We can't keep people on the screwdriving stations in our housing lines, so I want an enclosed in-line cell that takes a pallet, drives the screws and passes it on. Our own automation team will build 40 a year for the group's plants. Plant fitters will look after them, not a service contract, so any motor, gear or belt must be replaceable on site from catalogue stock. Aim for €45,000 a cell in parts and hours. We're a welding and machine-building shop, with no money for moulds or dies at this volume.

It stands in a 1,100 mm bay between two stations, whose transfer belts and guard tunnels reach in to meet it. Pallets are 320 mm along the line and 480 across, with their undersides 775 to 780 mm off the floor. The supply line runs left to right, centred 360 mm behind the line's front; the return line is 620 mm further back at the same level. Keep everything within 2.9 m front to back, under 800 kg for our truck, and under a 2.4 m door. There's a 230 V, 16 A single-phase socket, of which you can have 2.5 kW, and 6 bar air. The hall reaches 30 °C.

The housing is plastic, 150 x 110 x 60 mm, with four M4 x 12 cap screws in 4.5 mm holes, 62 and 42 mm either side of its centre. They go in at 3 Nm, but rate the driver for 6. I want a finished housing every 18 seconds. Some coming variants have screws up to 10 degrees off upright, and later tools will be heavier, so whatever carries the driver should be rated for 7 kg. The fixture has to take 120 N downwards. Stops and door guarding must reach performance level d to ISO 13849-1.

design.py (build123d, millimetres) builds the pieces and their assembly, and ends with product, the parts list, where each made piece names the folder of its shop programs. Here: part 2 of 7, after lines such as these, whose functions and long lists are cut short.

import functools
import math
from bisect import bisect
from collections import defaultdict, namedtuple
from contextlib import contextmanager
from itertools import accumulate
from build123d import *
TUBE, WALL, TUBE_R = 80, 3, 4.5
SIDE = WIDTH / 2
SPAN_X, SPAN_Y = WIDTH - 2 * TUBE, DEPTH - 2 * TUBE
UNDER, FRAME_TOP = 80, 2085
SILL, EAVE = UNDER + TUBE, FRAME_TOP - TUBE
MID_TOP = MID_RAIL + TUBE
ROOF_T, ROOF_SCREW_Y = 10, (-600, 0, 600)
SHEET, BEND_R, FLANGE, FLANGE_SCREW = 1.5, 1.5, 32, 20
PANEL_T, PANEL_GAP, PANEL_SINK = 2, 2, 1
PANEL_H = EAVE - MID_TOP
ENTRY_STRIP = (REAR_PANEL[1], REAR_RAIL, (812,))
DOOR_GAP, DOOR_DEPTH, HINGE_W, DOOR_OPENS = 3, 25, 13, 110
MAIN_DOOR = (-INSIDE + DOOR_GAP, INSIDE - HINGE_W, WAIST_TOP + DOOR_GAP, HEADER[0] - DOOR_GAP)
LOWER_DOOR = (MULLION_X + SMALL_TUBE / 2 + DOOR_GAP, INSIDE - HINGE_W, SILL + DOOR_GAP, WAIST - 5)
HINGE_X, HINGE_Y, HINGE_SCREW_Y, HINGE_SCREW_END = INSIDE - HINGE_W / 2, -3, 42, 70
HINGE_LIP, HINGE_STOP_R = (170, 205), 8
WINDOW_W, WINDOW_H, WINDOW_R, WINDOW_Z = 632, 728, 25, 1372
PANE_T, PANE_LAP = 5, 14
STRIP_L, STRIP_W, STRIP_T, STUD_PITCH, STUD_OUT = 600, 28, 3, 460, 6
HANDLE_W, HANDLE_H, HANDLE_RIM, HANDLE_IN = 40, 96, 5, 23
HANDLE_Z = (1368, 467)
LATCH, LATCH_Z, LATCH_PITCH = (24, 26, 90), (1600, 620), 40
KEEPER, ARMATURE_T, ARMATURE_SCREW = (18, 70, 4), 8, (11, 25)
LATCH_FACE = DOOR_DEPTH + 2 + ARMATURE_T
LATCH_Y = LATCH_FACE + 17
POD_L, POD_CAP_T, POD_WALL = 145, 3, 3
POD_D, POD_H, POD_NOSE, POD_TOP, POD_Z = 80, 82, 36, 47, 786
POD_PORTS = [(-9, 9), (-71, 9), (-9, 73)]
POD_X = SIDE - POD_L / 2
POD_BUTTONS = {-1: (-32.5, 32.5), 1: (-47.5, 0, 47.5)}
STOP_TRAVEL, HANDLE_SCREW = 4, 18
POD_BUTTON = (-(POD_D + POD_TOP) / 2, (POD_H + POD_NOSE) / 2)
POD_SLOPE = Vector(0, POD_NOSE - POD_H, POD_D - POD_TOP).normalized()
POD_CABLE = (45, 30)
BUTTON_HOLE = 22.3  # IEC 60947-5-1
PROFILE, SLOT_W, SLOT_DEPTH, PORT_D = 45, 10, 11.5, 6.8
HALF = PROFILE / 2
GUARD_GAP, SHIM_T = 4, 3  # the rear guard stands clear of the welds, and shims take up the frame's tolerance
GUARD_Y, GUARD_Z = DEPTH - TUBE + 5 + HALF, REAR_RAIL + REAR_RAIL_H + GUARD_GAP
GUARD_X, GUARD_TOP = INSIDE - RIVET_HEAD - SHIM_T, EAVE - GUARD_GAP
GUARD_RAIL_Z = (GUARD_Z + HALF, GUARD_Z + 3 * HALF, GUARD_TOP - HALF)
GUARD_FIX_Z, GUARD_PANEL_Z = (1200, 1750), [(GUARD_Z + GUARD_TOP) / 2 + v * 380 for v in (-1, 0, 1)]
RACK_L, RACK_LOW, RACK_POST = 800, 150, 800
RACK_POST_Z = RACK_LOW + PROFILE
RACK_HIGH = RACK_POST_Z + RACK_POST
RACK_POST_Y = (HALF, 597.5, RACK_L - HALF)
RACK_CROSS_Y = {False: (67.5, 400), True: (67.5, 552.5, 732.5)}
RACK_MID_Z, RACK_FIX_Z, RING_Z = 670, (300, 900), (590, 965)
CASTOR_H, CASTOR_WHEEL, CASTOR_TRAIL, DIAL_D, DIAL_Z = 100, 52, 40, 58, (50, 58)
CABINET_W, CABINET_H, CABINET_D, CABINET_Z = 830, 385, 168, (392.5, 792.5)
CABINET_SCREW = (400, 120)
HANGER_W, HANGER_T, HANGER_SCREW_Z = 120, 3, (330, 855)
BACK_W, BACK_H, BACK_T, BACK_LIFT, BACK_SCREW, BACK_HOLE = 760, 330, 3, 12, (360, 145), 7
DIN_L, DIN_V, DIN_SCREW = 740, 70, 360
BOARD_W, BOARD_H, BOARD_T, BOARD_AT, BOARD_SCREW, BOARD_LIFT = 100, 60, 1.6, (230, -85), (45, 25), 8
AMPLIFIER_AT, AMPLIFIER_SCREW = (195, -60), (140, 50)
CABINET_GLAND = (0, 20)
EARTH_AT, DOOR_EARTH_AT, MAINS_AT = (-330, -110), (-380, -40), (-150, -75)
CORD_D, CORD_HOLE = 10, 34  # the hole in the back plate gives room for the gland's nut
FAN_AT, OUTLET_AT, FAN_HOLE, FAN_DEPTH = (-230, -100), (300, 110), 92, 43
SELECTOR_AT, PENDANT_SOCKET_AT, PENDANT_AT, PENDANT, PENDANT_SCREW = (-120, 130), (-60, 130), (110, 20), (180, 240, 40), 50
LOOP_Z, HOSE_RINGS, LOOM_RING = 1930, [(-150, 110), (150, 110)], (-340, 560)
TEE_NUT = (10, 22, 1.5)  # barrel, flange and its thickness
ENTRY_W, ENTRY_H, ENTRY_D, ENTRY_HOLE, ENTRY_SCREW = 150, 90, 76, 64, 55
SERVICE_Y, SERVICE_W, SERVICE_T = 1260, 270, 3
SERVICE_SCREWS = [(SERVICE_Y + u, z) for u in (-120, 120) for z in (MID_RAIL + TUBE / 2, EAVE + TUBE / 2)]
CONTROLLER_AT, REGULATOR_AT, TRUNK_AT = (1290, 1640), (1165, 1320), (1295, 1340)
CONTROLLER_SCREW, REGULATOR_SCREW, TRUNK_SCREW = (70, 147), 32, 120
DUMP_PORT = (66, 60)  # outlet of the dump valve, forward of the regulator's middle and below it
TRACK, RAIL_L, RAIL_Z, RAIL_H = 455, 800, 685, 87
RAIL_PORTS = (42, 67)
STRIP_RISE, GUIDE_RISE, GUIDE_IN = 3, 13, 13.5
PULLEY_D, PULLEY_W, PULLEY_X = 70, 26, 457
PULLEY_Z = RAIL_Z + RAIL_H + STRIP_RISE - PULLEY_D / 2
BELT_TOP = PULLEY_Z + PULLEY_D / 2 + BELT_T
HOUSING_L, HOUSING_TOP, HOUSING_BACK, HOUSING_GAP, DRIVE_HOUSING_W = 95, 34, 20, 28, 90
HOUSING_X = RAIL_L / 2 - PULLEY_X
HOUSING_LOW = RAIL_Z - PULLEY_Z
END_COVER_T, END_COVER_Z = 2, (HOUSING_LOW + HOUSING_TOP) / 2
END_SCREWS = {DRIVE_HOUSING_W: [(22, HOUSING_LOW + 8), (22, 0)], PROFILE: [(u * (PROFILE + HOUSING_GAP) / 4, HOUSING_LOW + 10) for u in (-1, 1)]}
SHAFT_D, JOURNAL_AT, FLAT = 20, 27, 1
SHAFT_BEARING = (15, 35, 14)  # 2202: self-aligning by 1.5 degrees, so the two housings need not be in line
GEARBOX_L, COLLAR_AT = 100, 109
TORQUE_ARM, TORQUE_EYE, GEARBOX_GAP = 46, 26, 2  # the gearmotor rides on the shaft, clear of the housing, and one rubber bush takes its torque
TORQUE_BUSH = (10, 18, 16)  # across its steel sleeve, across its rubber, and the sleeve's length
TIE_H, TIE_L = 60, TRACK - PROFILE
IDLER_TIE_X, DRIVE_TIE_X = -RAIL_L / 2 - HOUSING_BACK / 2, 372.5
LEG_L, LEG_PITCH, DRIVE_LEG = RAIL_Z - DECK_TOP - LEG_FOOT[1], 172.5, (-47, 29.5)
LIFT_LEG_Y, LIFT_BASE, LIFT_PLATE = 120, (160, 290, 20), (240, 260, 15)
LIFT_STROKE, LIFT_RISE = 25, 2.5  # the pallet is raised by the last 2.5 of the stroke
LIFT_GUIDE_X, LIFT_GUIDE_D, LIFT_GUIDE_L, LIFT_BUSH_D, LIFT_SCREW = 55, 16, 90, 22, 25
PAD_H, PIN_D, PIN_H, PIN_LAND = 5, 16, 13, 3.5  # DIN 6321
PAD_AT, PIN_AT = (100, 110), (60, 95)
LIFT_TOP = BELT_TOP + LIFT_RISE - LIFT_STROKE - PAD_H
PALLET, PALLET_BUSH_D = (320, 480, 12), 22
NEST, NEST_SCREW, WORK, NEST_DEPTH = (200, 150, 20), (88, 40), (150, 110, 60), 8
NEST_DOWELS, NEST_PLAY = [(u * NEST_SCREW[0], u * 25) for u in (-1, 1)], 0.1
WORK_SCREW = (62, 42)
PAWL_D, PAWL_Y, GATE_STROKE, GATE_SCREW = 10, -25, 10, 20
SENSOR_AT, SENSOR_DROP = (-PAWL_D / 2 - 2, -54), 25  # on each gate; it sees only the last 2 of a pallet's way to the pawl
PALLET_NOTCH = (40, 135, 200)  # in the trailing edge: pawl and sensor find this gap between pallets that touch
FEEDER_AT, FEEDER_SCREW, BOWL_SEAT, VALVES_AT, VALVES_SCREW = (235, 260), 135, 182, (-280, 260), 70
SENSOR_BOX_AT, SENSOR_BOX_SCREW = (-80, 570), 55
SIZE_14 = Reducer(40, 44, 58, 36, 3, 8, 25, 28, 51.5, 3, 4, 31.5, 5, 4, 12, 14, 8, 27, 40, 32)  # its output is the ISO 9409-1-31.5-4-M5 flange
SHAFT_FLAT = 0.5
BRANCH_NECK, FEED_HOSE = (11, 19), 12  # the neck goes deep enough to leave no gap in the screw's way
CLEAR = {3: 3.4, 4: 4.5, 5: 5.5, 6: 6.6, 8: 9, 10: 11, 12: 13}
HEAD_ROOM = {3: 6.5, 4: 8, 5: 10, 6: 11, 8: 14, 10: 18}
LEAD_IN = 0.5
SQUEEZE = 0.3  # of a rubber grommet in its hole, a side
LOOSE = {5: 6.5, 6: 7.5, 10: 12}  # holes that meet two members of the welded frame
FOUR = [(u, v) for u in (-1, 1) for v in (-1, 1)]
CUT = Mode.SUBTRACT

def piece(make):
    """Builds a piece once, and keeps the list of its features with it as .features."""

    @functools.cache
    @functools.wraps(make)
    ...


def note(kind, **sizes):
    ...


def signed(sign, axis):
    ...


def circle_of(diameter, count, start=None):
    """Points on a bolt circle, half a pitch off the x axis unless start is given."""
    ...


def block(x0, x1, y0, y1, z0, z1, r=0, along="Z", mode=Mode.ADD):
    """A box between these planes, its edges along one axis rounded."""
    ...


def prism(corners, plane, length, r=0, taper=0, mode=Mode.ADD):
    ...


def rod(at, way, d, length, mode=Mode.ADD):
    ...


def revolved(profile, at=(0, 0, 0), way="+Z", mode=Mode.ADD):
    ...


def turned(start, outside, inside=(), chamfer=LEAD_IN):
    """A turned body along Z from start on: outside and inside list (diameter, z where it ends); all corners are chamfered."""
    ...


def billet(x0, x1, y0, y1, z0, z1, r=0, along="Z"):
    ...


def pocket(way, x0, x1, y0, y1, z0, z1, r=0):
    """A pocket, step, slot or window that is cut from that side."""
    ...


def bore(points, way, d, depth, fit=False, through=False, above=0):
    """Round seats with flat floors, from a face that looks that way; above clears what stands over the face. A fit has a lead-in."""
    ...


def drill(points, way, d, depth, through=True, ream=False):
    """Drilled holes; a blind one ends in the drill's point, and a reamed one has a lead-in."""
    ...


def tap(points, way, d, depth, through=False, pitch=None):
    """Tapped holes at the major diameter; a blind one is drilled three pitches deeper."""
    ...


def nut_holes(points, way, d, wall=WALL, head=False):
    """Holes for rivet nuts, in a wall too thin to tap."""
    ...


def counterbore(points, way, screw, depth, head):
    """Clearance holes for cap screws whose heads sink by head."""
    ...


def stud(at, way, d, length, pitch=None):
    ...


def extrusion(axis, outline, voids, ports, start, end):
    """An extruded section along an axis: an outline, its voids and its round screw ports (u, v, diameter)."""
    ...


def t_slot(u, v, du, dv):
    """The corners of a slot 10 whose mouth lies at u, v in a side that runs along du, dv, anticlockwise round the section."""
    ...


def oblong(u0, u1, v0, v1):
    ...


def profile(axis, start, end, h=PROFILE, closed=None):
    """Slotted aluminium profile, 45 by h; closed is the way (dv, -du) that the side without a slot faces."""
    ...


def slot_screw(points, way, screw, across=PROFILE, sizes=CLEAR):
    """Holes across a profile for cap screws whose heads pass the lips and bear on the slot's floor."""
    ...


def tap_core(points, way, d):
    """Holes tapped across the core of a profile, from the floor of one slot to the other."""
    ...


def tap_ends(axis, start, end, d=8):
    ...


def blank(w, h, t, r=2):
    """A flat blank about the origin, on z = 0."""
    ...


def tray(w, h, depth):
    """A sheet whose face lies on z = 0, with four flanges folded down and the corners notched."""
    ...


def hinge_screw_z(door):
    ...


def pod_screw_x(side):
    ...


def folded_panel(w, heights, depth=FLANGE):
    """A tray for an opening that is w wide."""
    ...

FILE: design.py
@piece
def make_entry_strip():
    with BuildPart() as strip:
        folded_panel(SPAN_X, ENTRY_STRIP)
        drill([(0, 0, 0)], "+Z", ENTRY_HOLE, SHEET)
        drill([(u * ENTRY_SCREW, 0, 0) for u in (-1, 1)], "+Z", CLEAR[6], SHEET)
    return strip.part


@piece
def make_entry_box():
    """Cable entry box; its back lies on z = 0."""
    with BuildPart() as box:
        block(-ENTRY_W / 2, ENTRY_W / 2, -ENTRY_H / 2, ENTRY_H / 2, 0, ENTRY_D, 5)
        block(-ENTRY_W / 2 + 3, ENTRY_W / 2 - 3, -ENTRY_H / 2 + 3, ENTRY_H / 2 - 3, 8, ENTRY_D - 3, mode=CUT)
        rod((0, 0, 0), "+Z", ENTRY_HOLE, 8, CUT)
        block(-ENTRY_W / 2, ENTRY_W / 2, -36, 36, 14, ENTRY_D - 8, 10, "X", CUT)
        revolved([(5, 0), (12, 0), (11, 2), (5, 2)], (0, 0, ENTRY_D))
        tap([(u * ENTRY_SCREW, 0, 0) for u in (-1, 1)], "-Z", 6, 8, True)
    return box.part


def door_middle(door):
    return (door[0] + door[1]) / 2, (door[2] + door[3]) / 2


def door_leaf(door, handle_z):
    x, z = door_middle(door)
    tray(door[1] - door[0], door[3] - door[2], DOOR_DEPTH)
    u, v, half_w, half_h = door[0] + HANDLE_IN - x, handle_z - z, HANDLE_W / 2 - HANDLE_RIM, HANDLE_H / 2 - HANDLE_RIM
    pocket("+Z", u - half_w, u + half_w, v - half_h, v + half_h, -SHEET, 0, 2)


@piece
def make_main_door():
    x, z = door_middle(MAIN_DOOR)
    with BuildPart() as door:
        door_leaf(MAIN_DOOR, HANDLE_Z[0])
        pocket("+Z", -x - WINDOW_W / 2, -x + WINDOW_W / 2, WINDOW_Z - z - WINDOW_H / 2, WINDOW_Z - z + WINDOW_H / 2, -SHEET, 0, WINDOW_R)
    return door.part


@piece
def make_lower_door():
    with BuildPart() as door:
        door_leaf(LOWER_DOOR, HANDLE_Z[1])
    return door.part


@piece
def make_pane():
    w, h = WINDOW_W / 2 + PANE_LAP, WINDOW_H / 2 + PANE_LAP
    with BuildPart() as pane:
        billet(-w, w, -h, h, 0, PANE_T, WINDOW_R)
    return pane.part


@piece
def make_pane_strip():
    """A clamp strip: its heel stands on the door, its lip lies on the pane; the studs pass between."""
    heel = STRIP_W / 2 - 4
    with BuildPart() as strip:
        extrusion("X", [(-STRIP_W / 2 - 4, PANE_T), (heel - 3, PANE_T), (heel - 3, 0), (heel, 0), (heel, PANE_T + STRIP_T), (-STRIP_W / 2 - 4, PANE_T + STRIP_T)], [], [], -STRIP_L / 2, STRIP_L / 2)
        drill([(u * STUD_PITCH / 2, 0, PANE_T + STRIP_T) for u in (-1, 1)], "+Z", 6, STRIP_T)
    return strip.part


@piece
def make_weld_stud():
    with BuildPart() as pin:
        rod((0, 0, 0), "+Z", 6.5, 1)
        stud((0, 0, 1), "+Z", 5, 15)
    return pin.part


@piece
def make_handle():
    """Flush pull; the back of its rim lies on z = 0."""
    w, h = HANDLE_W / 2 - HANDLE_RIM - 0.1, HANDLE_H / 2 - HANDLE_RIM - 0.1
    with BuildPart() as handle:
        block(-HANDLE_W / 2, HANDLE_W / 2, -HANDLE_H / 2, HANDLE_H / 2, 0, 2, 4)
        block(-w, w, -h, h, -16, 0, 2)
        block(-w + 1.5, w - 1.5, -h + 1.5, h - 1.5, -14.5, 2, 3, mode=CUT)
        for side in (-1, 1):
            prism([(side * w, -SHEET), (side * (w + 0.6), -SHEET), (side * w, -6)], Plane.XZ.offset(-10), 20)
    return handle.part


def sector(r0, r1, start, end, z0, z1, mode=Mode.ADD):
    face = Face(Wire.make_polygon([(r0, 0, z0), (r1, 0, z0), (r1, 0, z1), (r0, 0, z1)]))
    add(Solid.revolve(face, end - start, Axis.Z).rotate(Axis.Z, start), mode=mode)


@piece
def make_hinge(door, moving):
    """Continuous hinge about its pin, z from the floor. Lips all along the moving knuckles meet the fixed leaf's curl:
    50 N on the open door's edge press them together with 6 kN, or 4 MPa."""
    r, low, high, leaf = HINGE_W / 2 - 0.5, door[2], door[3], HINGE_W / 2
    cuts = [low + 30, (low + high) / 2 - 15, (low + high) / 2 + 15, high - 30]
    with BuildPart() as hinge:
        if moving:
            block(-leaf, 2 - leaf, 7, DOOR_DEPTH - HINGE_Y, low, high)
            for z0, z1 in (cuts[:2], cuts[2:]):
                rod((0, 0, z0), "+Z", 2 * r, z1 - z0 - 0.2)
                block(-leaf, 2 - leaf, 0, 7, z0, z1 - 0.2)
                sector(r - 1, HINGE_STOP_R, *HINGE_LIP, z0, z1 - 0.2)
            rod((0, 0, low), "+Z", 6.1, high - low, CUT)
        else:
            block(leaf - 2, leaf, 4.5, HINGE_SCREW_Y + 10 - HINGE_Y, low, high)
            sector(r + 0.1, HINGE_STOP_R, HINGE_LIP[1] + DOOR_OPENS - 360, 50, low, high)
            rod((0, 0, low), "+Z", 6, high - low)
            for z0, z1 in ((low, cuts[0]), cuts[1:3], (cuts[3], high)):
                rod((0, 0, z0), "+Z", 2 * r, z1 - z0)
                block(leaf - 2, leaf, -2, 7, z0, z1)
            drill([(leaf - 2, HINGE_SCREW_Y - HINGE_Y, z) for z in hinge_screw_z(door)], "-X", CLEAR[5], 2)
    return hinge.part


@piece
def make_interlock():
    """It lies on x = 0 and its pole face on y = 0."""
    w, deep, length = LATCH
    with BuildPart() as interlock:
        block(0, w, 0, deep, -length / 2, length / 2, 3, "X")
        drill([(w, LATCH_Y - LATCH_FACE, v * LATCH_PITCH / 2) for v in (-1, 1)], "+X", CLEAR[5], w)
    return interlock.part


def armature_screws(y):
    return [(ARMATURE_SCREW[0], y, v * ARMATURE_SCREW[1]) for v in (-1, 1)]


@piece
def make_keeper():
    """The steel angle that carries the armature; its back lies on x = 0 and its face on y = 0."""
    w, length, t = KEEPER
    with BuildPart() as keeper:
        prism([(0, 0), (0, -w), (t, -w), (t, -t), (w, -t), (w, 0)], Plane.XY.offset(-length / 2), length)
        tap(armature_screws(0), "+Y", 4, t, True)
    return keeper.part


@piece
def make_armature():
    """The plate that the interlock's magnet holds, with its coded tag; it lies on y = 0."""
    w, length, _ = KEEPER
    with BuildPart() as armature:
        block(0, w, 0, ARMATURE_T, -length / 2, length / 2, 2, "Y")
        counterbore(armature_screws(ARMATURE_T), "+Y", 4, ARMATURE_T, 4.5)
    return armature.part


POD_OUTLINE = [(0, 0), (0, POD_H), (-POD_TOP, POD_H), (-POD_D, POD_NOSE), (-POD_D, 0)]


@piece
def make_pod(side):
    """Button pod, of a console profile along X with its back on y = 0."""
    t, half, boss = POD_WALL, POD_L / 2 - POD_CAP_T, 14
    ribbed = [p for z in (24, 12) for p in ((-POD_D, z + 1), (1 - POD_D, z), (-POD_D, z - 1))]
    room = [(-boss, t), (-boss, boss), (-t, boss), (-t, POD_H - boss), (-boss, POD_H - boss), (-boss, POD_H - t), (1.5 - POD_TOP, POD_H - t),
            (t - POD_D, POD_NOSE - 1), (t - POD_D, boss), (boss - POD_D, boss), (boss - POD_D, t)]
    with BuildPart() as pod:
        extrusion("X", POD_OUTLINE[:4] + ribbed + POD_OUTLINE[4:], [room], [(y, z, 3.3) for y, z in POD_PORTS], -half, half)
        for end in (-1, 1):
            tap([(end * half, y, z) for y, z in POD_PORTS[1:]], signed(end, "X"), 4, 12)
        drill([(x, *POD_BUTTON) for x in POD_BUTTONS[side]], POD_SLOPE, BUTTON_HOLE, t + 0.5)
        drill([(x - side * POD_X, 0, POD_BUTTON[1]) for x in pod_screw_x(side)], "+Y", LOOSE[5], t)
        drill([(-side * POD_CABLE[0], 0, POD_CABLE[1])], "+Y", 14, t)
    return pod.part


@piece
def make_pod_cap():
    with BuildPart() as cap:
        prism(POD_OUTLINE, Plane.XY, POD_CAP_T)
        note("blank", t=POD_CAP_T)
        drill([(y, z, POD_CAP_T) for y, z in POD_PORTS[1:]], "+Z", CLEAR[4], POD_CAP_T)
    return cap.part


@piece
def make_button(part):
    """22 mm operators; the panel's face lies on z = 0."""
    shapes = {"button": [(0, -36), (11, -36), (11, 0), (14.5, 0), (14.5, 6), (12, 7), (11, 9), (0, 10)],
              "collar": [(0, -36), (11, -36), (11, 0), (28, 0), (28, 2), (14, 3), (13, 14), (9.05, 14), (9.05, 4 + STOP_TRAVEL), (10.55, 4 + STOP_TRAVEL), (10.55, 2), (0, 2)],
              "selector": [(0, -36), (11, -36), (11, 0), (14.5, 0), (14.5, 8), (11, 14), (0, 14)],
              "socket": [(0, -14), (11, -14), (11, 0), (15, 0), (15, 4), (13, 4), (13, 34), (8, 50), (0, 50)],
              "mushroom": [(0, 2 + STOP_TRAVEL), (10.5, 2 + STOP_TRAVEL), (10.5, 4 + STOP_TRAVEL), (9, 4 + STOP_TRAVEL), (9, 20), (18, 21), (18, 27), (13, 31), (0, 33)]}
    with BuildPart() as button:
        revolved(shapes[part])
    return button.part


# ================================================================ rear guard, service plate and rear frame
@piece
def make_guard_stile():
    """Its +x side lies on the post."""
    with BuildPart() as stile:
        profile("Z", GUARD_Z, GUARD_TOP)
        slot_screw([(HALF, 0, z) for z in GUARD_RAIL_Z], "+X", 8)
        slot_screw([(-HALF, 0, z) for z in GUARD_FIX_Z], "-X", 6, sizes=LOOSE)
        tap_core([(0, HALF, z) for z in GUARD_PANEL_Z], "+Y", 6)
    return stile.part


@piece
def make_bar(length):
    """A length of profile along Z with both ends tapped."""
    with BuildPart() as bar:
        profile("Z", 0, length)
        tap_ends("Z", 0, length)
    return bar.part


@piece
def make_guard_panel():
    with BuildPart() as panel:
        blank(SPAN_X - 2 * PANEL_GAP, GUARD_TOP - GUARD_Z, PANEL_T)
        drill([(u * (GUARD_X - HALF), z - GUARD_PANEL_Z[1], PANEL_T) for u in (-1, 1) for z in GUARD_PANEL_Z], "+Z", CLEAR[6], PANEL_T)
    return panel.part


@piece
def make_shim():
    with BuildPart() as shim:
        block(-15, 15, -12, 12, 0, SHIM_T, 2)
        drill([(0, 0, SHIM_T)], "+Z", LOOSE[6], SHIM_T)
    return shim.part


SERVICE_Z = (MID_TOP + EAVE) / 2
CONTROLLER_SCREWS = [(CONTROLLER_AT[0] + u * CONTROLLER_SCREW[0], CONTROLLER_AT[1] + v * CONTROLLER_SCREW[1]) for u, v in ((-1, 1), (1, 1), (1, -1))]
REGULATOR_SCREWS = [(REGULATOR_AT[0] + u * REGULATOR_SCREW, REGULATOR_AT[1]) for u in (-1, 1)]
TRUNK_SCREWS = [(TRUNK_AT[0], TRUNK_AT[1] + v * TRUNK_SCREW) for v in (-1, 1)]


@piece
def make_service_plate():
    top = lambda spots: [(y - SERVICE_Y, z - SERVICE_Z, SERVICE_T) for y, z in spots]
    with BuildPart() as plate:
        blank(SERVICE_W, PANEL_H + 3 * TUBE / 2, SERVICE_T)
        drill(top(SERVICE_SCREWS), "+Z", LOOSE[6], SERVICE_T)
        nut_holes(top(CONTROLLER_SCREWS + REGULATOR_SCREWS + TRUNK_SCREWS), "+Z", 5, SERVICE_T)
    return plate.part


@piece
def make_controller(keypad):
    """The spindle's controller; its back lies on z = 0 and its keypad looks along -x."""
    with BuildPart() as unit:
        if keypad:
            block(-114, -110, -92, 60, 26, 108, 8, "X")
            for y in (-60, -25, 10):
                rod((-114, y, 60), "-X", 16, 3)
        else:
            block(-110, 110, -135, 135, 0, 117, 6, "Y")
            for y, z in CONTROLLER_SCREWS:
                u, v = y - CONTROLLER_AT[0], z - CONTROLLER_AT[1]
                block(u - 10, u + 10, v - 14, v + 14, 0, 3, 4)
                drill([(u, v, 3)], "+Z", CLEAR[5], 3)
    return unit.part


@piece
def make_regulator():
    """Filter regulator with gauge and two-channel dump valve; its bracket lies on z = 0."""
    x, low = -DUMP_PORT[0], -DUMP_PORT[1]
    with BuildPart() as unit:
        block(-REGULATOR_SCREW - 8, REGULATOR_SCREW + 8, -12, 12, 0, 3, 3)
        block(-21, 21, -20, 20, 3, 48, 4, "Y")
        rod((0, 20, 26), "+Y", 32, 40)
        rod((0, -20, 26), "-Y", 36, 65)
        rod((0, 0, 48), "+Z", 38, 16)
        block(-42, -20, 9, 19, 14, 40)  # leads the air past the bracket's screw to the dump valve
        block(x - 25, x + 25, low, 60, 3, 75, 4, "Y")
        rod((x, 60, 39), "+Y", 24, 35)  # the dump valve's silencer
        rod((x - 25, 10, 40), "-X", 8, 6)  # the soft start's needle, which faces the main door
        drill([(u * REGULATOR_SCREW, 0, 3) for u in (-1, 1)], "+Z", CLEAR[5], 3)
    return unit.part


@piece
def make_trunking():
    with BuildPart() as trunk:
        extrusion("Y", [(0, -20), (40, -20), (40, -7), (38, -7), (38, -18), (2, -18), (2, 18), (38, 18), (38, 7), (40, 7), (40, 20), (0, 20)], [], [], -160, 160)
        drill([(0, v * TRUNK_SCREW, 2) for v in (-1, 1)], "+Z", CLEAR[5], 2)
    return trunk.part


@piece
def make_rack_rail(side, top):
    """A long rail of the rear frame, y from its front end; its outer face has no slot."""
    up = 1 if top else -1
    with BuildPart() as rail:
        profile("Y", 0, RACK_L, closed=(0, side))
        slot_screw([(0, y, up * HALF) for y in (RACK_POST_Y if top else RACK_POST_Y[1:2])], signed(up, "Z"), 8)
        if not top:
            drill([(0, y, -HALF) for y in RACK_POST_Y[::2]], "-Z", CLEAR[12], PROFILE)
        counterbore([(side * HALF, y, 0) for y in RACK_CROSS_Y[top]], signed(side, "X"), 8, PROFILE, SLOT_DEPTH)
    return rail.part


@piece
def make_rack_post(row):
    """An upright of the rear frame, z from the floor: 0 at the front, 1 in the middle, 2 at the rear."""
    with BuildPart() as post:
        profile("Z", RACK_POST_Z, RACK_HIGH)
        tap([(0, 0, RACK_HIGH)], "+Z", 8, 24)
        tap([(0, 0, RACK_POST_Z)], "-Z", 8 if row == 1 else 12, 24)
        if row == 0:
            slot_screw([(0, -HALF, RACK_MID_Z)], "-Y", 8)
            slot_screw([(0, HALF, z) for z in RACK_FIX_Z], "+Y", 6, sizes=LOOSE)
        elif row == 1:
            slot_screw([(0, HALF, RACK_MID_Z)], "+Y", 8)
            tap_core([(0, HALF, z) for z in HANGER_SCREW_Z], "+Y", 6)
        else:
            tap_core([(0, -HALF, z) for z in RING_Z], "-Y", 6)
    return post.part


@piece
def make_castor_block():
    with BuildPart() as spacer:
        profile("Z", 0, RACK_LOW - CASTOR_H)
        drill([(0, 0, 0)], "-Z", CLEAR[12], RACK_LOW - CASTOR_H)
    return spacer.part


@piece
def make_castor(wheel):
    """Levelling castor about its stem, on the floor; the wheel trails along +x."""
    hub = CASTOR_WHEEL / 2
    with BuildPart() as castor:
        if wheel:
            revolved([(5.05, -11), (hub - 3, -11), (hub, -8), (hub, 8), (hub - 3, 11), (5.05, 11)], (CASTOR_TRAIL, 0, hub), "+Y")
        else:
            revolved([(0, 8), (12, 8), (12, 18), (31, 18), (33, 24), (33, 66), (28, 76), (22, 78), (22, CASTOR_H), (0, CASTOR_H)])
            prism([(0, 20), (CASTOR_TRAIL + 6, 14), (CASTOR_TRAIL + 14, 30), (CASTOR_TRAIL + 4, 60), (20, 76), (0, 76)], Plane.XZ.offset(-18), 36, 4)
            rod((CASTOR_TRAIL, -11.2, hub), "+Y", CASTOR_WHEEL + 3, 22.4, CUT)
            rod((CASTOR_TRAIL, -18, hub), "+Y", 10, 36)
            block(-14, 14, -34, -26, 48, 60, 3, "Y", CUT)
            revolved(oblong(6, DIAL_D / 2 + 0.5, *DIAL_Z), mode=CUT)
            stud((0, 0, CASTOR_H), "+Z", 12, RACK_POST_Z - CASTOR_H + 20)
    return castor.part


@piece
def make_castor_dial():
    """The ribbed thumbwheel that lowers the castor's pad."""
    with BuildPart() as dial:
        with BuildSketch(Plane.XY.offset(DIAL_Z[0])) as outline:
            Circle(DIAL_D / 2)
            with PolarLocations(DIAL_D / 2, 24):
                Circle(2, mode=CUT)
            Circle(6, mode=CUT)
        extrude(outline.sketch, DIAL_Z[1] - DIAL_Z[0])
    return dial.part


@piece
def make_cable_ring():
    with BuildPart() as ring:
        revolved([(0, 0), (18, 0), (18, 7), (16, 10), (12, 10), (10, 4), (0, 4)])
        stud((0, 0, 0), "-Z", 6, 25)
    return ring.part


HANGER_Z = sum(CABINET_Z) / 2


@piece
def make_hanger():
    """The strip that carries the cabinets; its +x edge is flush with the rear frame."""
    with BuildPart() as hanger:
        blank(HANGER_W, RACK_POST - 10, HANGER_T)
        drill([(HANGER_W / 2 - HALF, z - HANGER_Z, HANGER_T) for z in HANGER_SCREW_Z], "+Z", 7, HANGER_T)
        drill([(HANGER_W / 2 - SIDE + CABINET_SCREW[0], z - HANGER_Z + v * CABINET_SCREW[1], HANGER_T) for z in CABINET_Z for v in (-1, 1)], "+Z", 7, HANGER_T)
    return hanger.part


@piece
def make_cabinet(controls, door):
    """Wall enclosure for the controls or the drives; its back lies on z = 0. The door's hinges and lock are the unit's own"""
    w, h, t = CABINET_W / 2, CABINET_H / 2, SHEET
    with BuildPart() as cabinet:
        if door:
            block(-w, w, -h, h, CABINET_D - 15, CABINET_D, 4)
            block(-w + t, w - t, -h + t, h - t, CABINET_D - 15, CABINET_D - t, 2.5, mode=CUT)
            revolved([(0, 0), (14, 0), (12, 5), (0, 5)], (w - 40, 0, CABINET_D))
            rod((*DOOR_EARTH_AT, CABINET_D), "-Z", 12, BACK_LIFT)
            tap([(*DOOR_EARTH_AT, CABINET_D - BACK_LIFT)], "-Z", 5, BACK_LIFT - t, True)
            if controls:
                x, y = ISOLATOR_AT
                drill([(x, y, CABINET_D)], "+Z", BUTTON_HOLE, t)
                drill([(x, y + v * HANDLE_SCREW, CABINET_D) for v in (-1, 1)], "+Z", CLEAR[4], t)
            else:
                for x, y in (FAN_AT, OUTLET_AT):
                    block(x - FAN_HOLE / 2, x + FAN_HOLE / 2, y - FAN_HOLE / 2, y + FAN_HOLE / 2, CABINET_D - t, CABINET_D, mode=CUT)
                drill(on_z([SELECTOR_AT, PENDANT_SOCKET_AT], CABINET_D), "+Z", BUTTON_HOLE, t)
                drill([(PENDANT_AT[0] + u * PENDANT_SCREW, PENDANT_AT[1], CABINET_D) for u in (-1, 1)], "+Z", CLEAR[5], t)
        else:
            block(-w, w, -h, h, 0, CABINET_D - 15, 4)
            block(-w + t, w - t, -h + t, h - t, t, CABINET_D, 2.5, mode=CUT)
            for u, v in FOUR:
                rod((u * CABINET_SCREW[0], v * CABINET_SCREW[1], 0), "+Z", 14, BACK_LIFT)
                rod((u * BACK_SCREW[0], v * BACK_SCREW[1], 0), "+Z", 14, BACK_LIFT)
            tap([(u * CABINET_SCREW[0], v * CABINET_SCREW[1], 0) for u, v in FOUR], "-Z", 6, BACK_LIFT, True)
            tap([(u * BACK_SCREW[0], v * BACK_SCREW[1], BACK_LIFT) for u, v in FOUR], "+Z", 6, 10.5, True)
            rod((-CABINET_GLAND[0], -CABINET_GLAND[1], 0), "+Z", ENTRY_HOLE, t, CUT)
            if controls:
                rod((*MAINS_AT, 0), "+Z", 20.3, t, CUT)
    return cabinet.part


@piece
def make_vent(depth):
    """A filter fan, or its outlet filter, that snaps into a door whose face lies on z = 0."""
    half = FAN_HOLE / 2 - 0.1
    with BuildPart() as vent:
        block(-58, 58, -58, 58, 0, 8, 5)
        block(-half, half, -half, half, -depth, 0, 3)
        block(3 - half, half - 3, 3 - half, half - 3, -depth, 4, 3, mode=CUT)
        for y in range(-36, 37, 12):
            block(-40, 40, y - 3.5, y + 3.5, 4, 8, mode=CUT)
        for side in (-1, 1):
            prism([(side * half, -SHEET), (side * (half + 0.7), -SHEET), (side * half, -7)], Plane.XZ.offset(-12), 24)
    return vent.part


@piece
def make_pendant(holder):
    """The teach pendant, and the holder in which it stands; the door's face lies on z = 0, and y points up."""
    (w, h, t), back = PENDANT, 10
    with BuildPart() as pendant:
        if holder:
            block(-w / 2 - 4, w / 2 + 4, -h / 2 - 3, 15, 0, back + t + 4, 4)
            block(-w / 2 - 0.5, w / 2 + 0.5, -h / 2, 15, back, back + t + 1, mode=CUT)
            block(-PENDANT_SCREW - 10, 10 - PENDANT_SCREW, -h / 2 - 3, 15, back + 8, back + t + 4, mode=CUT)
            tap([(u * PENDANT_SCREW, 0, 0) for u in (-1, 1)], "-Z", 5, back, True)
        else:
            block(-w / 2, w / 2, -h / 2, h / 2, back + 0.5, back + t + 0.5, 15)
            block(-70, 70, 20, h / 2 - 15, back + t - 1, back + t + 1, 3, mode=CUT)
            rod((60, h / 2, 28), "+Y", 28, 16)
    return pendant.part


@piece
def make_mains_gland():
    """M20 x 1.5; the wall's outer face lies on z = 0."""
    with BuildPart() as gland:
        rod((0, 0, 0), "-Z", 20, 9)
        prism(circle_of(27.7, 6), Plane.XY, 5)
        revolved([(0, 5), (12, 5), (12, 20), (8, 26), (0, 26)])
        rod((0, 0, -9), "+Z", CORD_D, 35, CUT)
    return gland.part


@piece
def make_entry_plate(holes):
    """A rubber plate that closes a cabinet's round hole and grips each cable; holes are (x, y, diameter)."""
    r, length = ENTRY_HOLE / 2, BACK_LIFT + BACK_T
    with BuildPart() as plate:
        revolved([(0, -length), (r + SQUEEZE, -length), (r + SQUEEZE, 0), (r + 3, 0), (r + 2, 2), (0, 2)])
        for x, y, d in holes:
            rod((x, y, 2), "-Z", d, length + 2, CUT)
    return plate.part


BOARD_SCREWS = [(u * BOARD_SCREW[0], v * BOARD_SCREW[1]) for u, v in FOUR]
AMPLIFIER_SCREWS = [(AMPLIFIER_AT[0] + u * AMPLIFIER_SCREW[0], AMPLIFIER_AT[1] + v * AMPLIFIER_SCREW[1]) for u, v in FOUR]


@piece
def make_back_plate(controls):
    with BuildPart() as plate:
        blank(BACK_W, BACK_H, BACK_T)
        drill([(u * BACK_SCREW[0], v * BACK_SCREW[1], BACK_T) for u, v in FOUR], "+Z", BACK_HOLE, BACK_T)
        drill([(-CABINET_GLAND[0], -CABINET_GLAND[1], BACK_T)], "+Z", ENTRY_HOLE, BACK_T)
        nut_holes([(u * DIN_SCREW, DIN_V, BACK_T) for u in (-1, 1)] + [(*EARTH_AT, BACK_T)], "+Z", 5, BACK_T)
        if controls:
            tap([(BOARD_AT[0] + u, BOARD_AT[1] + v, BACK_T) for u, v in BOARD_SCREWS], "+Z", 3, BACK_T, True)
            drill([(*MAINS_AT, BACK_T)], "+Z", CORD_HOLE, BACK_T)
        else:
            nut_holes([(u, v, BACK_T) for u, v in AMPLIFIER_SCREWS], "+Z", 5, BACK_T)
    return plate.part


@piece
def make_din_rail():
    """Top hat rail 35 x 7.5, EN 60715."""
    half = [(13.5, 0), (13.5, 6.5), (17.5, 6.5), (17.5, 7.5), (12.5, 7.5), (12.5, 1)]
    with BuildPart() as rail:
        prism(half + [(-y, z) for y, z in half[::-1]], Plane.YZ.offset(-DIN_L / 2), DIN_L)
        drill([(u * DIN_SCREW, 0, 1) for u in (-1, 1)], "+Z", CLEAR[5], 1)
    return rail.part


@piece
def make_module(w, h, d):
    """A device that clips on the top hat rail, with a row of terminals above and below its face."""
    with BuildPart() as module:
        block(-w / 2, w / 2, -h / 2, h / 2, 3, d - 18)
        block(-w / 2, w / 2, 16 - h / 2, h / 2 - 16, d - 18, d, 2, "X")
        prism([(-17, 0), (17, 0), (17, 6.5), (17.5, 6.5), (17.5, 7.5), (-17.5, 7.5), (-17.5, 6.5), (-17, 6.5)], Plane.YZ.offset(-w / 2), w, mode=CUT)
    return module.part


@piece
def make_amplifier():
    u, v = AMPLIFIER_SCREW
    with BuildPart() as amplifier:
        block(-u - 10, u + 10, -v - 10, v + 10, 0, 3, 4)
        block(-u + 12, u - 12, -v - 10, v + 10, 3, 115, 3)
        for axis in range(6):
            block(40 * axis - 115, 40 * axis - 85, -45, -20, 115, 127)
        drill([(a * u, b * v, 3) for a, b in FOUR], "+Z", CLEAR[5], 3)
    return amplifier.part


@piece
def make_isolator_handle(length):
    """The door's face lies on z = 0; the shaft reaches back to the switch."""
    with BuildPart() as handle:
        revolved([(0, -length), (4, -length), (4, -12), (11, -12), (11, 0), (32, 0), (32, 6), (22, 8), (22, 14), (0, 14)])
        block(-7, 7, -26, 26, 14, 30, 6)
        tap([(0, v * HANDLE_SCREW, 0) for v in (-1, 1)], "-Z", 4, 12)
    return handle.part


@piece
def make_earth_stud():
    with BuildPart() as earth:
        block(-5, 5, -5, 16, 0, 1.5, 4.5)
        prism(circle_of(9.2, 6), Plane.XY.offset(1.5), 4)
        stud((0, 0, 0), "-Z", 5, 10)
    return earth.part


@piece
def make_grommet(d, length, grips):
    """For a hole of that size, whose mouth lies on z = 0; its bore flares from the size of what it grips."""
    with BuildPart() as grommet:
        revolved([(grips / 2, -length), (d / 2 + SQUEEZE, -length), (d / 2 + SQUEEZE, 0), (d / 2 + 3, 0), (d / 2 + 2, 2), (d / 2 - 2, 2), (grips / 2, -length / 2)])
    return grommet.part


@piece
def make_hose_ring(sensor=False):
    """Hangs from z = 0; the hoses pass along x. The last ring of the screws' hose senses each screw that passes."""
    drop = FRAME_TOP - LOOP_Z
    with BuildPart() as hanger:
        revolved(oblong(FEED_HOSE / 2 + 2, 28, -9, 9) if sensor else oblong(22, 28, -4, 4), (0, 0, -drop), "+X")
        revolved([(0, 25 - drop), (3.5, 25 - drop), (6, 35 - drop), (6, -6), (12, -6), (12, 0), (0, 0)])
        stud((0, 0, 0), "+Z", 8, ROOF_T)
    return hanger.part


@piece
def make_tee_nut():
    """The top of its flange lies on z = 0."""
    (barrel, flange, t), length = TEE_NUT, ROOF_T - 0.5
    with BuildPart() as nut:
        revolved([(0, 0), (flange / 2, 0), (flange / 2, -t), (barrel / 2 - 0.05, -t), (barrel / 2 - 0.05, -length), (0, -length)])
        tap([(0, 0, 0)], "+Z", 8, length, True)
    return nut.part


@piece
def make_plug(d):
    """A plug or hose coupling that lies along -y; its cable enters at the origin."""
    with BuildPart() as plug:
        revolved([(0, 0), (0.25 * d, 0), (0.3 * d, 0.5 * d), (d / 2, 0.8 * d), (d / 2, 1.7 * d), (0.42 * d, 1.7 * d), (0.42 * d, 2.4 * d), (0, 2.4 * d)], way="-Y")
    return plug.part


@piece
def make_valve_board():
    with BuildPart() as board:
        blank(BOARD_W, BOARD_H, BOARD_T)
        drill([(u, v, BOARD_T) for u, v in BOARD_SCREWS], "+Z", 3.2, BOARD_T)
    return board.part


@piece
def make_pillar():
    with BuildPart() as pillar:
        prism(circle_of(6.35, 6), Plane.XY, BOARD_LIFT)
        stud((0, 0, 0), "-Z", 3, 5)
        tap([(0, 0, BOARD_LIFT)], "+Z", 3, 6, True)
    return pillar.part


# ================================================================ conveyors
@piece
def make_conveyor_rail():
    """Along X, on z = 0. The belt returns through the lower chamber."""
    top, low = RAIL_H, [(5, 0), (5, 3), (9, 3), (9, 9)]
    key = [(5, top), (5, top - 2), (8, top - 2), (8, top - 6)]
    mirrored = lambda half: [(-y, z) for y, z in half]
    outline = [(-HALF, 0), *mirrored(low), *low[::-1], (HALF, 0), *t_slot(HALF, RAIL_PORTS[0], 0, 1), (HALF, top), *key, *mirrored(key)[::-1], (-HALF, top), *t_slot(-HALF, RAIL_PORTS[0], 0, -1)]
    voids = [oblong(-19.5, 19.5, 12, 29), oblong(-19.5, -6, 55, top - 9), oblong(6, 19.5, 55, top - 9)]
    with BuildPart() as rail:
        extrusion("X", outline, voids, [(0, z, 5) for z in RAIL_PORTS], -RAIL_L / 2, RAIL_L / 2)
        for end in (-1, 1):
            tap([(end * RAIL_L / 2, 0, z) for z in RAIL_PORTS], signed(end, "X"), 6, 16)
        drill([(DRIVE_TIE_X, HALF, PULLEY_Z - RAIL_Z)], "+Y", CLEAR[8], PROFILE)
    return rail.part


@piece
def make_wear_strip():
    """Slides into the rail's top slot; the guide stands on its +y side."""
    foot = [(4.8, 0), (4.8, -2.2), (7.7, -2.2), (7.7, -5.7)]
    outline = [(-HALF, 0), *[(-y, z) for y, z in foot], *foot[::-1], (HALF, 0), (HALF, GUIDE_RISE), (GUIDE_IN, GUIDE_RISE), (GUIDE_IN, STRIP_RISE), (-HALF, STRIP_RISE)]
    with BuildPart() as strip:
        extrusion("X", outline, [], [], -RAIL_L / 2, RAIL_L / 2)
    return strip.part


def end_housing(width):
    """The fork at a rail's end, about its pulley's axis; the rail lies on its -x face."""
    wall, end, ports = HOUSING_X + HOUSING_BACK, HOUSING_X + HOUSING_L, [HOUSING_LOW + z for z in RAIL_PORTS]
    billet(HOUSING_X, end, -width / 2, width / 2, HOUSING_LOW, HOUSING_TOP)
    pocket("+X", wall, end, -HOUSING_GAP / 2, HOUSING_GAP / 2, HOUSING_LOW - 15, HOUSING_TOP + 15)
    pocket("-X", HOUSING_X, wall + 1, -HOUSING_GAP / 2, HOUSING_GAP / 2, -PULLEY_D / 2 - 6, -PULLEY_D / 2 + 3, 4.5)
    drill([(HOUSING_X, 0, z) for z in ports], "-X", CLEAR[6], HOUSING_BACK)
    bore([(wall, 0, z) for z in ports], "+X", HEAD_ROOM[6], 7)
    tap(on_x(END_SCREWS[width], end), "+X", 4, 11)

@piece
def make_drive_housing(side):
    """side is the sign of the y that looks out of the conveyor; the +y one holds the gearmotor's torque arm."""
    w, out = DRIVE_HOUSING_W / 2, signed(side, "Y")
    with BuildPart() as housing:
        end_housing(DRIVE_HOUSING_W)
        bore([(0, side * w, 0)], out, 34.98, w - JOURNAL_AT, fit=True)
        bore([(0, side * JOURNAL_AT, 0)], out, 29, JOURNAL_AT - HOUSING_GAP / 2, through=True)
        drill([(0, -side * w, 0)], signed(-side, "Y"), SHAFT_D + 2, w - HOUSING_GAP / 2)
        counterbore([(DRIVE_LEG[0], -side * DRIVE_LEG[1], HOUSING_TOP)], "+Z", 8, HOUSING_TOP - HOUSING_LOW, 9)
        if side > 0:
            tap([(0, -w, -TORQUE_ARM)], "-Y", 6, 16)
    return housing.part


IDLER_TIE_AT = (-IDLER_TIE_X - PULLEY_X, HOUSING_LOW + TIE_H / 2)


@piece
def make_idler_housing():
    with BuildPart() as housing:
        end_housing(PROFILE)
        for side in (-1, 1):
            pocket(signed(side, "Y"), -8.5, 8.5, side * (HOUSING_GAP / 2 - 1), side * HALF, -4.5, 4.5, 4.5)  # the belt is tensioned in these slots
        drill([(IDLER_TIE_AT[0], HALF, IDLER_TIE_AT[1])], "+Y", CLEAR[8], PROFILE)
    return housing.part


@piece
def make_end_cover(width):
    """Closes a housing's fork; an idler's has a window into which its belt may be tensioned."""
    with BuildPart() as plate:
        blank(width, HOUSING_TOP - HOUSING_LOW, END_COVER_T, 1)
        drill([(y, z - END_COVER_Z, END_COVER_T) for y, z in END_SCREWS[width]], "+Z", CLEAR[4], END_COVER_T)
        if width == PROFILE:
            pocket("+Z", -HOUSING_GAP / 2, HOUSING_GAP / 2, -15 - END_COVER_Z, 15 - END_COVER_Z, 0, END_COVER_T, 2)
    return plate.part


@piece
def make_drive_pulley():
    with BuildPart() as pulley:
        turned(-PULLEY_W / 2, [(PULLEY_D, PULLEY_W / 2)], [(SHAFT_D, PULLEY_W / 2)])
        tap([(0, PULLEY_D / 2, 0)], "+Y", 8, PULLEY_D / 2 - SHAFT_D / 2 + 1, True)
    return pulley.part


@piece
def make_idler_pulley():
    with BuildPart() as pulley:
        turned(-PULLEY_W / 2, [(PULLEY_D, PULLEY_W / 2)], [(30, -8), (34.98, PULLEY_W / 2)])
    return pulley.part


@piece
def make_idler_axle():
    half = HOUSING_GAP / 2
    with BuildPart() as axle:
        turned(-half, [(15.01, 8), (19, half)])
        tap([(0, 0, half)], "+Z", 8, HOUSING_GAP, True)
    return axle.part


SHAFT_FLATS = (-TRACK / 2, TRACK / 2 - DRIVE_HOUSING_W / 2 - COLLAR_AT, TRACK / 2)


@piece
def make_drive_shaft():
    shoulder, (journal, _, width) = TRACK / 2 + JOURNAL_AT, SHAFT_BEARING
    with BuildPart() as shaft:
        turned(-shoulder - width, [(journal + 0.01, -shoulder), (SHAFT_D - 0.04, shoulder), (journal + 0.01, shoulder + width)])
        for z in SHAFT_FLATS:
            pocket("+Y", -SHAFT_D, SHAFT_D, SHAFT_D / 2 - FLAT, SHAFT_D / 2, z - 7, z + 7)
    return shaft.part


@piece
def make_bearing_cap():
    with BuildPart() as cap:
        revolved([(16, -3.5), (17.65, -3.5), (17.65, 0), (0, 0), (0, -1.5), (16, -1.5)])
    return cap.part


@piece
def make_tie(legs):
    """Between the rails, along X; the idlers' tie stands on the legs."""
    with BuildPart() as tie:
        profile("X", -TIE_L / 2, TIE_L / 2, TIE_H)
        tap_ends("X", -TIE_L / 2, TIE_L / 2)
        if legs:
            slot_screw([(u * LEG_PITCH, 0, TIE_H / 2) for u in (-1, 0, 1)], "+Z", 8, TIE_H)
    return tie.part


@piece
def make_loop(distance, first, second, thickness, width):
    """A belt round two wheels of these diameters, at the origin and along +x; its middle plane is z = 0."""
    with BuildPart() as belt:
        for more, mode in ((thickness, Mode.ADD), (0, CUT)):
            a, b = first / 2 + more, second / 2 + more
            s = (a - b) / distance
            c = math.sqrt(1 - s * s)
            with BuildSketch() as loop:
                with BuildLine():
                    ThreePointArc((a * s, a * c), (-a, 0), (a * s, -a * c))
                    Line((a * s, -a * c), (distance + b * s, -b * c))
                    ThreePointArc((distance + b * s, -b * c), (distance + b, 0), (distance + b * s, b * c))
                    Line((distance + b * s, b * c), (a * s, a * c))
                make_face()
            extrude(loop.sketch, width / 2, both=True, mode=mode)
    return belt.part


@piece
def make_gearmotor(output):
    """Worm gearmotor about its hollow shaft; the housing's face lies on z = 0, and the motor and the torque arm hang along -y."""
    worm, eye, (_, seat, length) = (-44, 62), TORQUE_EYE / 2, TORQUE_BUSH
    with BuildPart() as unit:
        if output:
            revolved([(SHAFT_D / 2, 2), (16, 2), (16, 40), (25, 40), (25, 70), (16, 70), (16, GEARBOX_L + 1), (20, GEARBOX_L + 1), (20, COLLAR_AT + 8), (SHAFT_D / 2, COLLAR_AT + 8)])
            tap([(0, 20, COLLAR_AT)], "+Y", 8, 11, True)
        else:
            block(-34, 34, -34, 34, GEARBOX_GAP, 22, 8)
            block(-eye, eye, -TORQUE_ARM - eye, 0, GEARBOX_GAP, length - GEARBOX_GAP, eye)
            block(-55, 34, -36, 34, 22, GEARBOX_L, 12)
            revolved([(0, 32), (24, 32), (24, 52), (36, 56), (36, 68), (46, 72), (52, 84), (52, 235), (54, 235), (54, 280), (46, 292), (0, 292)], (worm[0], 0, worm[1]), "-Y")
            block(worm[0] - 80, worm[0] - 45, -210, -130, worm[1] - 35, worm[1] + 35, 6, "X")
            for u, v in circle_of(104, 8):
                block(worm[0] + u - 2, worm[0] + u + 2, -230, -110, worm[1] + v - 2, worm[1] + v + 2)
            revolved([(0, 0), (16.05, 0), (16.05, 39.9), (25.5, 39.9), (25.5, 70.1), (16.05, 70.1), (16.05, GEARBOX_L), (0, GEARBOX_L)], mode=CUT)
            drill([(0, -TORQUE_ARM, length - GEARBOX_GAP)], "+Z", seat, length - 2 * GEARBOX_GAP)
    return unit.part


@piece
def make_torque_bush(rubber):
    """Rubber bonded round a steel sleeve, which stands on z = 0 and takes the screw's pull."""
    sleeve, seat, length = TORQUE_BUSH
    with BuildPart() as bush:
        revolved(oblong(sleeve / 2, seat / 2 + SQUEEZE, GEARBOX_GAP, length - GEARBOX_GAP) if rubber else oblong(CLEAR[6] / 2, sleeve / 2, 0, length))
    return bush.part


@piece
def make_gate(pawl):
    """Pallet stop with a lug for its sensor; its back lies on y = 0, z from the rail's slot."""
    top, r, (x, y) = BELT_TOP - RAIL_Z - RAIL_PORTS[0], PAWL_D / 2, SENSOR_AT
    with BuildPart() as gate:
        if pawl:
            revolved([(0, 0), (10, 0), (10, 6), (r, 6), (r, top + 8), (0, top + 8)], (0, PAWL_Y, 0))
        else:
            block(-GATE_SCREW - 8, GATE_SCREW + 8, -10, 0, -12, 12, 3, "Y")
            block(-14, 14, -42, 0, -20, top - 6, 3)
            block(x - 11, x + 11, y - 11, -38, top - SENSOR_DROP - 8, top - SENSOR_DROP, 3)
            revolved([(0, -GATE_STROKE), (10.05, -GATE_STROKE), (10.05, 6), (r + 0.05, 6), (r + 0.05, top), (0, top)], (0, PAWL_Y, 0), mode=CUT)
            drill([(u * GATE_SCREW, -10, 0) for u in (-1, 1)], "-Y", CLEAR[6], 10)
            tap([(x, y, top - SENSOR_DROP)], "+Z", 12, 8, True, 1)
    return gate.part


@piece
def make_slot_nut():
    """Lies behind the lips of a slot whose mouth is on y = 0."""
    with BuildPart() as nut:
        prism([(1, -4.8), (4, -4.8), (4, -9.5), (7.3, -9.5), (9, -7), (9, 7), (7.3, 9.5), (4, 9.5), (4, 4.8), (1, 4.8)], Plane.YZ.offset(-GATE_SCREW - 8), 2 * GATE_SCREW + 16)
        tap([(u * GATE_SCREW, 1, 0) for u in (-1, 1)], "-Y", 6, 8, True)
    return nut.part


# ================================================================ lift, pallet and feeder
@piece
def make_lift_base():
    w, l, t = LIFT_BASE
    with BuildPart() as base:
        billet(-w / 2, w / 2, -l / 2, l / 2, 0, t, 10)
        drill([(u * LIFT_GUIDE_X, 0, t) for u in (-1, 1)], "+Z", LIFT_BUSH_D, t, ream=True)
        drill([(0, 0, t)], "+Z", 22, t)
        counterbore([(u * LIFT_SCREW, v * LIFT_SCREW, t) for u, v in FOUR], "+Z", 8, t, 9)
        counterbore([(0, v * LIFT_LEG_Y, t) for v in (-1, 1)], "+Z", 8, t, 9)
    return base.part


PADS = [(u * PAD_AT[0], v * PAD_AT[1]) for u, v in FOUR]
PINS = [(u * PIN_AT[0], u * PIN_AT[1]) for u in (-1, 1)]


@piece
def make_lift_plate():
    w, l, t = LIFT_PLATE
    with BuildPart() as plate:
        billet(-w / 2, w / 2, -l / 2, l / 2, 0, t, 10)
        counterbore([(x, 0, t) for x in (-LIFT_GUIDE_X, 0, LIFT_GUIDE_X)], "+Z", 8, t, 8)
        drill([(x, y, t) for x, y in PADS + PINS], "+Z", 8, t, ream=True)
    return plate.part


@piece
def make_lift_bush():
    with BuildPart() as bush:
        turned(-LIFT_BASE[2] - 10, [(LIFT_BUSH_D + 0.04, 0), (28, 4)], [(LIFT_GUIDE_D + 0.05, 4)])
    return bush.part


@piece
def make_guide_rod():
    with BuildPart() as guide:
        turned(-LIFT_GUIDE_L, [(LIFT_GUIDE_D, 0)])
        tap([(0, 0, 0)], "+Z", 8, 16)
    return guide.part


@piece
def make_locator(form):
    """DIN 6321 on the lift plate, whose top lies on z = 0: A a pad, B a round pin, C a diamond pin that gives way along x."""
    r, land = PIN_D / 2 - 0.005, PIN_LAND / 2
    with BuildPart() as locator:
        revolved([(0, 0), (r, 0), (r, PAD_H), (0, PAD_H)] if form == "A" else [(0, 0), (r, 0), (r, PIN_H - 3.5), (r - 1, PIN_H), (0, PIN_H)])
        if form == "C":
            half = [(land, -r - 0.2), (r - 1.5, 0), (land, r + 0.2)]
            prism(half + [(-x, -y) for x, y in half], Plane.XY, PIN_H, mode=Mode.INTERSECT)
        revolved([(0, -8), (3.5, -8), (4.015, -7), (4.015, 0), (0, 0)])  # pressed into a reamed 8 H7 up to its shoulder, with retaining compound
    return locator.part


@piece
def make_lift_cylinder(rod_end):
    """Compact cylinder of 50 bore; its top face lies on z = 0."""
    floor, top = -12 - 14 - LIFT_STROKE, LIFT_TOP - LIFT_PLATE[2] - RAIL_Z
    with BuildPart() as cylinder:
        if rod_end:
            revolved([(0, floor), (24.95, floor), (24.95, floor + 14), (9.97, floor + 14), (9.97, top), (0, top)])
            tap([(0, 0, top)], "+Z", 8, 16)
        else:
            block(-33, 33, -33, 33, floor - 8, 0, 7)
            revolved([(0, floor), (25, floor), (25, -12), (10, -12), (10, 0), (0, 0)], mode=CUT)
            tap([(u * LIFT_SCREW, v * LIFT_SCREW, 0) for u, v in FOUR], "+Z", 8, 16)
    return cylinder.part


@piece
def make_sensor():
    with BuildPart() as sensor:
        stud((0, 0, -30), "+Z", 12, SENSOR_DROP + 27, 1)
        prism(circle_of(19.6, 6), Plane.XY, 4)
    return sensor.part


@piece
def make_pallet():
    w, l, t = PALLET
    with BuildPart() as pallet:
        billet(-w / 2, w / 2, -l / 2, l / 2, 0, t, 15)
        drill([(x, y, t) for x, y in PINS], "+Z", PALLET_BUSH_D, t, ream=True)
        tap([(u * NEST_SCREW[0], NEST_SCREW[1], t) for u in (-1, 1)], "+Z", 6, t, True)
        drill(on_z(NEST_DOWELS, t, (0, NEST_SCREW[1])), "+Z", 6, t, ream=True)
        pocket("+Z", -w / 2 - 7, PALLET_NOTCH[0] - w / 2, *PALLET_NOTCH[1:], 0, t, 6.5)
    return pallet.part


@piece
def make_pallet_bush():
    with BuildPart() as bush:
        r, hole, t = PALLET_BUSH_D / 2 + 0.02, PIN_D / 2 + 0.025, PALLET[2]
        revolved([(hole + 1.5, 0), (r - LEAD_IN, 0), (r, LEAD_IN), (r, t), (hole, t), (hole, 1.5)])
    return bush.part


@piece
def make_nest():
    (w, l, t), a, b = NEST, WORK[0] / 2 + NEST_PLAY, WORK[1] / 2 + NEST_PLAY
    with BuildPart() as nest:
        billet(-w / 2, w / 2, -l / 2, l / 2, 0, t, 30)
        pocket("+Z", -a, a, -b, b, t - NEST_DEPTH, t, 10 + NEST_PLAY)
        drill(on_z(NEST_DOWELS, 0), "-Z", 6, t, ream=True)
        drill([(u * NEST_SCREW[0], 0, t) for u in (-1, 1)], "+Z", CLEAR[6], t)
        bore([(u * NEST_SCREW[0], 0, t) for u in (-1, 1)], "+Z", 17, 7)
    return nest.part


@piece
def make_workpiece():
    w, l, h = WORK
    with BuildPart() as work:
        block(-w / 2, w / 2, -l / 2, l / 2, 0, h, 10)
        drill([(u * WORK_SCREW[0], v * WORK_SCREW[1], h) for u, v in FOUR], "+Z", CLEAR[4], 14, through=False)
    return work.part


@piece
def make_feeder(bowl):
    """Vibrating bowl feeder with its escapement, on z = 0."""
    with BuildPart() as feeder:
        if bowl:
            revolved([(0, 170), (85, 170), (125, 260), (123, 260), (116, 244), (106, 244), (104, 218), (96, 218), (93, 194), (86, 194), (80, 174), (10, BOWL_SEAT), (0, BOWL_SEAT)])
            drill([(0, 0, BOWL_SEAT)], "+Z", CLEAR[8], 12)
            block(-175, -100, -12, 12, 236, 256)
            block(-205, -175, -20, 20, 215, 265, 4)
        else:
            revolved([(0, 0), (FEEDER_SCREW + 10, 0), (FEEDER_SCREW + 10, 8), (108, 8), (108, 30), (104, 34), (104, 150), (60, 170), (0, 170)])
            drill([(u, v, 8) for u, v in circle_of(2 * FEEDER_SCREW, 3)], "+Z", CLEAR[6], 8)
            tap([(0, 0, 170)], "+Z", 8, 18)
    return feeder.part


@piece
def make_valves():
    with BuildPart() as valves:
        block(-VALVES_SCREW - 10, VALVES_SCREW + 10, -35, 35, 0, 8, 4)
        block(-VALVES_SCREW + 12, VALVES_SCREW - 12, -35, 35, 8, 30)
        for k in range(-2, 3):
            block(22 * k - 9, 22 * k + 9, -45, 45, 30, 62, 2, "Y")
        block(-53, -35, -70, -35, 12, 30, 2, "Y")  # the bit slide's own regulator, with its knob
        rod((-44, -70, 21), "-Y", 16, 14)
        drill([(u * VALVES_SCREW, 0, 8) for u in (-1, 1)], "+Z", CLEAR[6], 8)
    return valves.part


@piece
def make_sensor_box():
    """Gathers the station's leads into one cable, which leaves its +y side."""
    with BuildPart() as box:
        block(-SENSOR_BOX_SCREW - 8, SENSOR_BOX_SCREW + 8, -15, 15, 0, 8, 4)
        block(10 - SENSOR_BOX_SCREW, SENSOR_BOX_SCREW - 10, -15, 15, 8, 24, 2)
        for port in range(4):
            rod((20 * port - 30, 0, 24), "+Z", 12, 16)
        drill([(u * SENSOR_BOX_SCREW, 0, 8) for u in (-1, 1)], "+Z", CLEAR[6], 8)
    return box.part


# ================================================================ arm: bought drives
def on_z(spots, z, about=(0, 0)):
    return [(about[0] + x, about[1] + y, z) for x, y in spots]


def on_x(spots, x, about=(0, 0)):
    return [(x, about[0] + y, about[1] + z) for y, z in spots]


def flange_holes(size):
    return circle_of(size.circle, size.count, 0 if size is SIZE_14 else None)


def output_holes(size):
    return circle_of(size.out_circle, size.out_count)


def shaft_flat(d, z0, z1):
    block(-d, d, d / 2 - SHAFT_FLAT, d, z0, z1, mode=CUT)
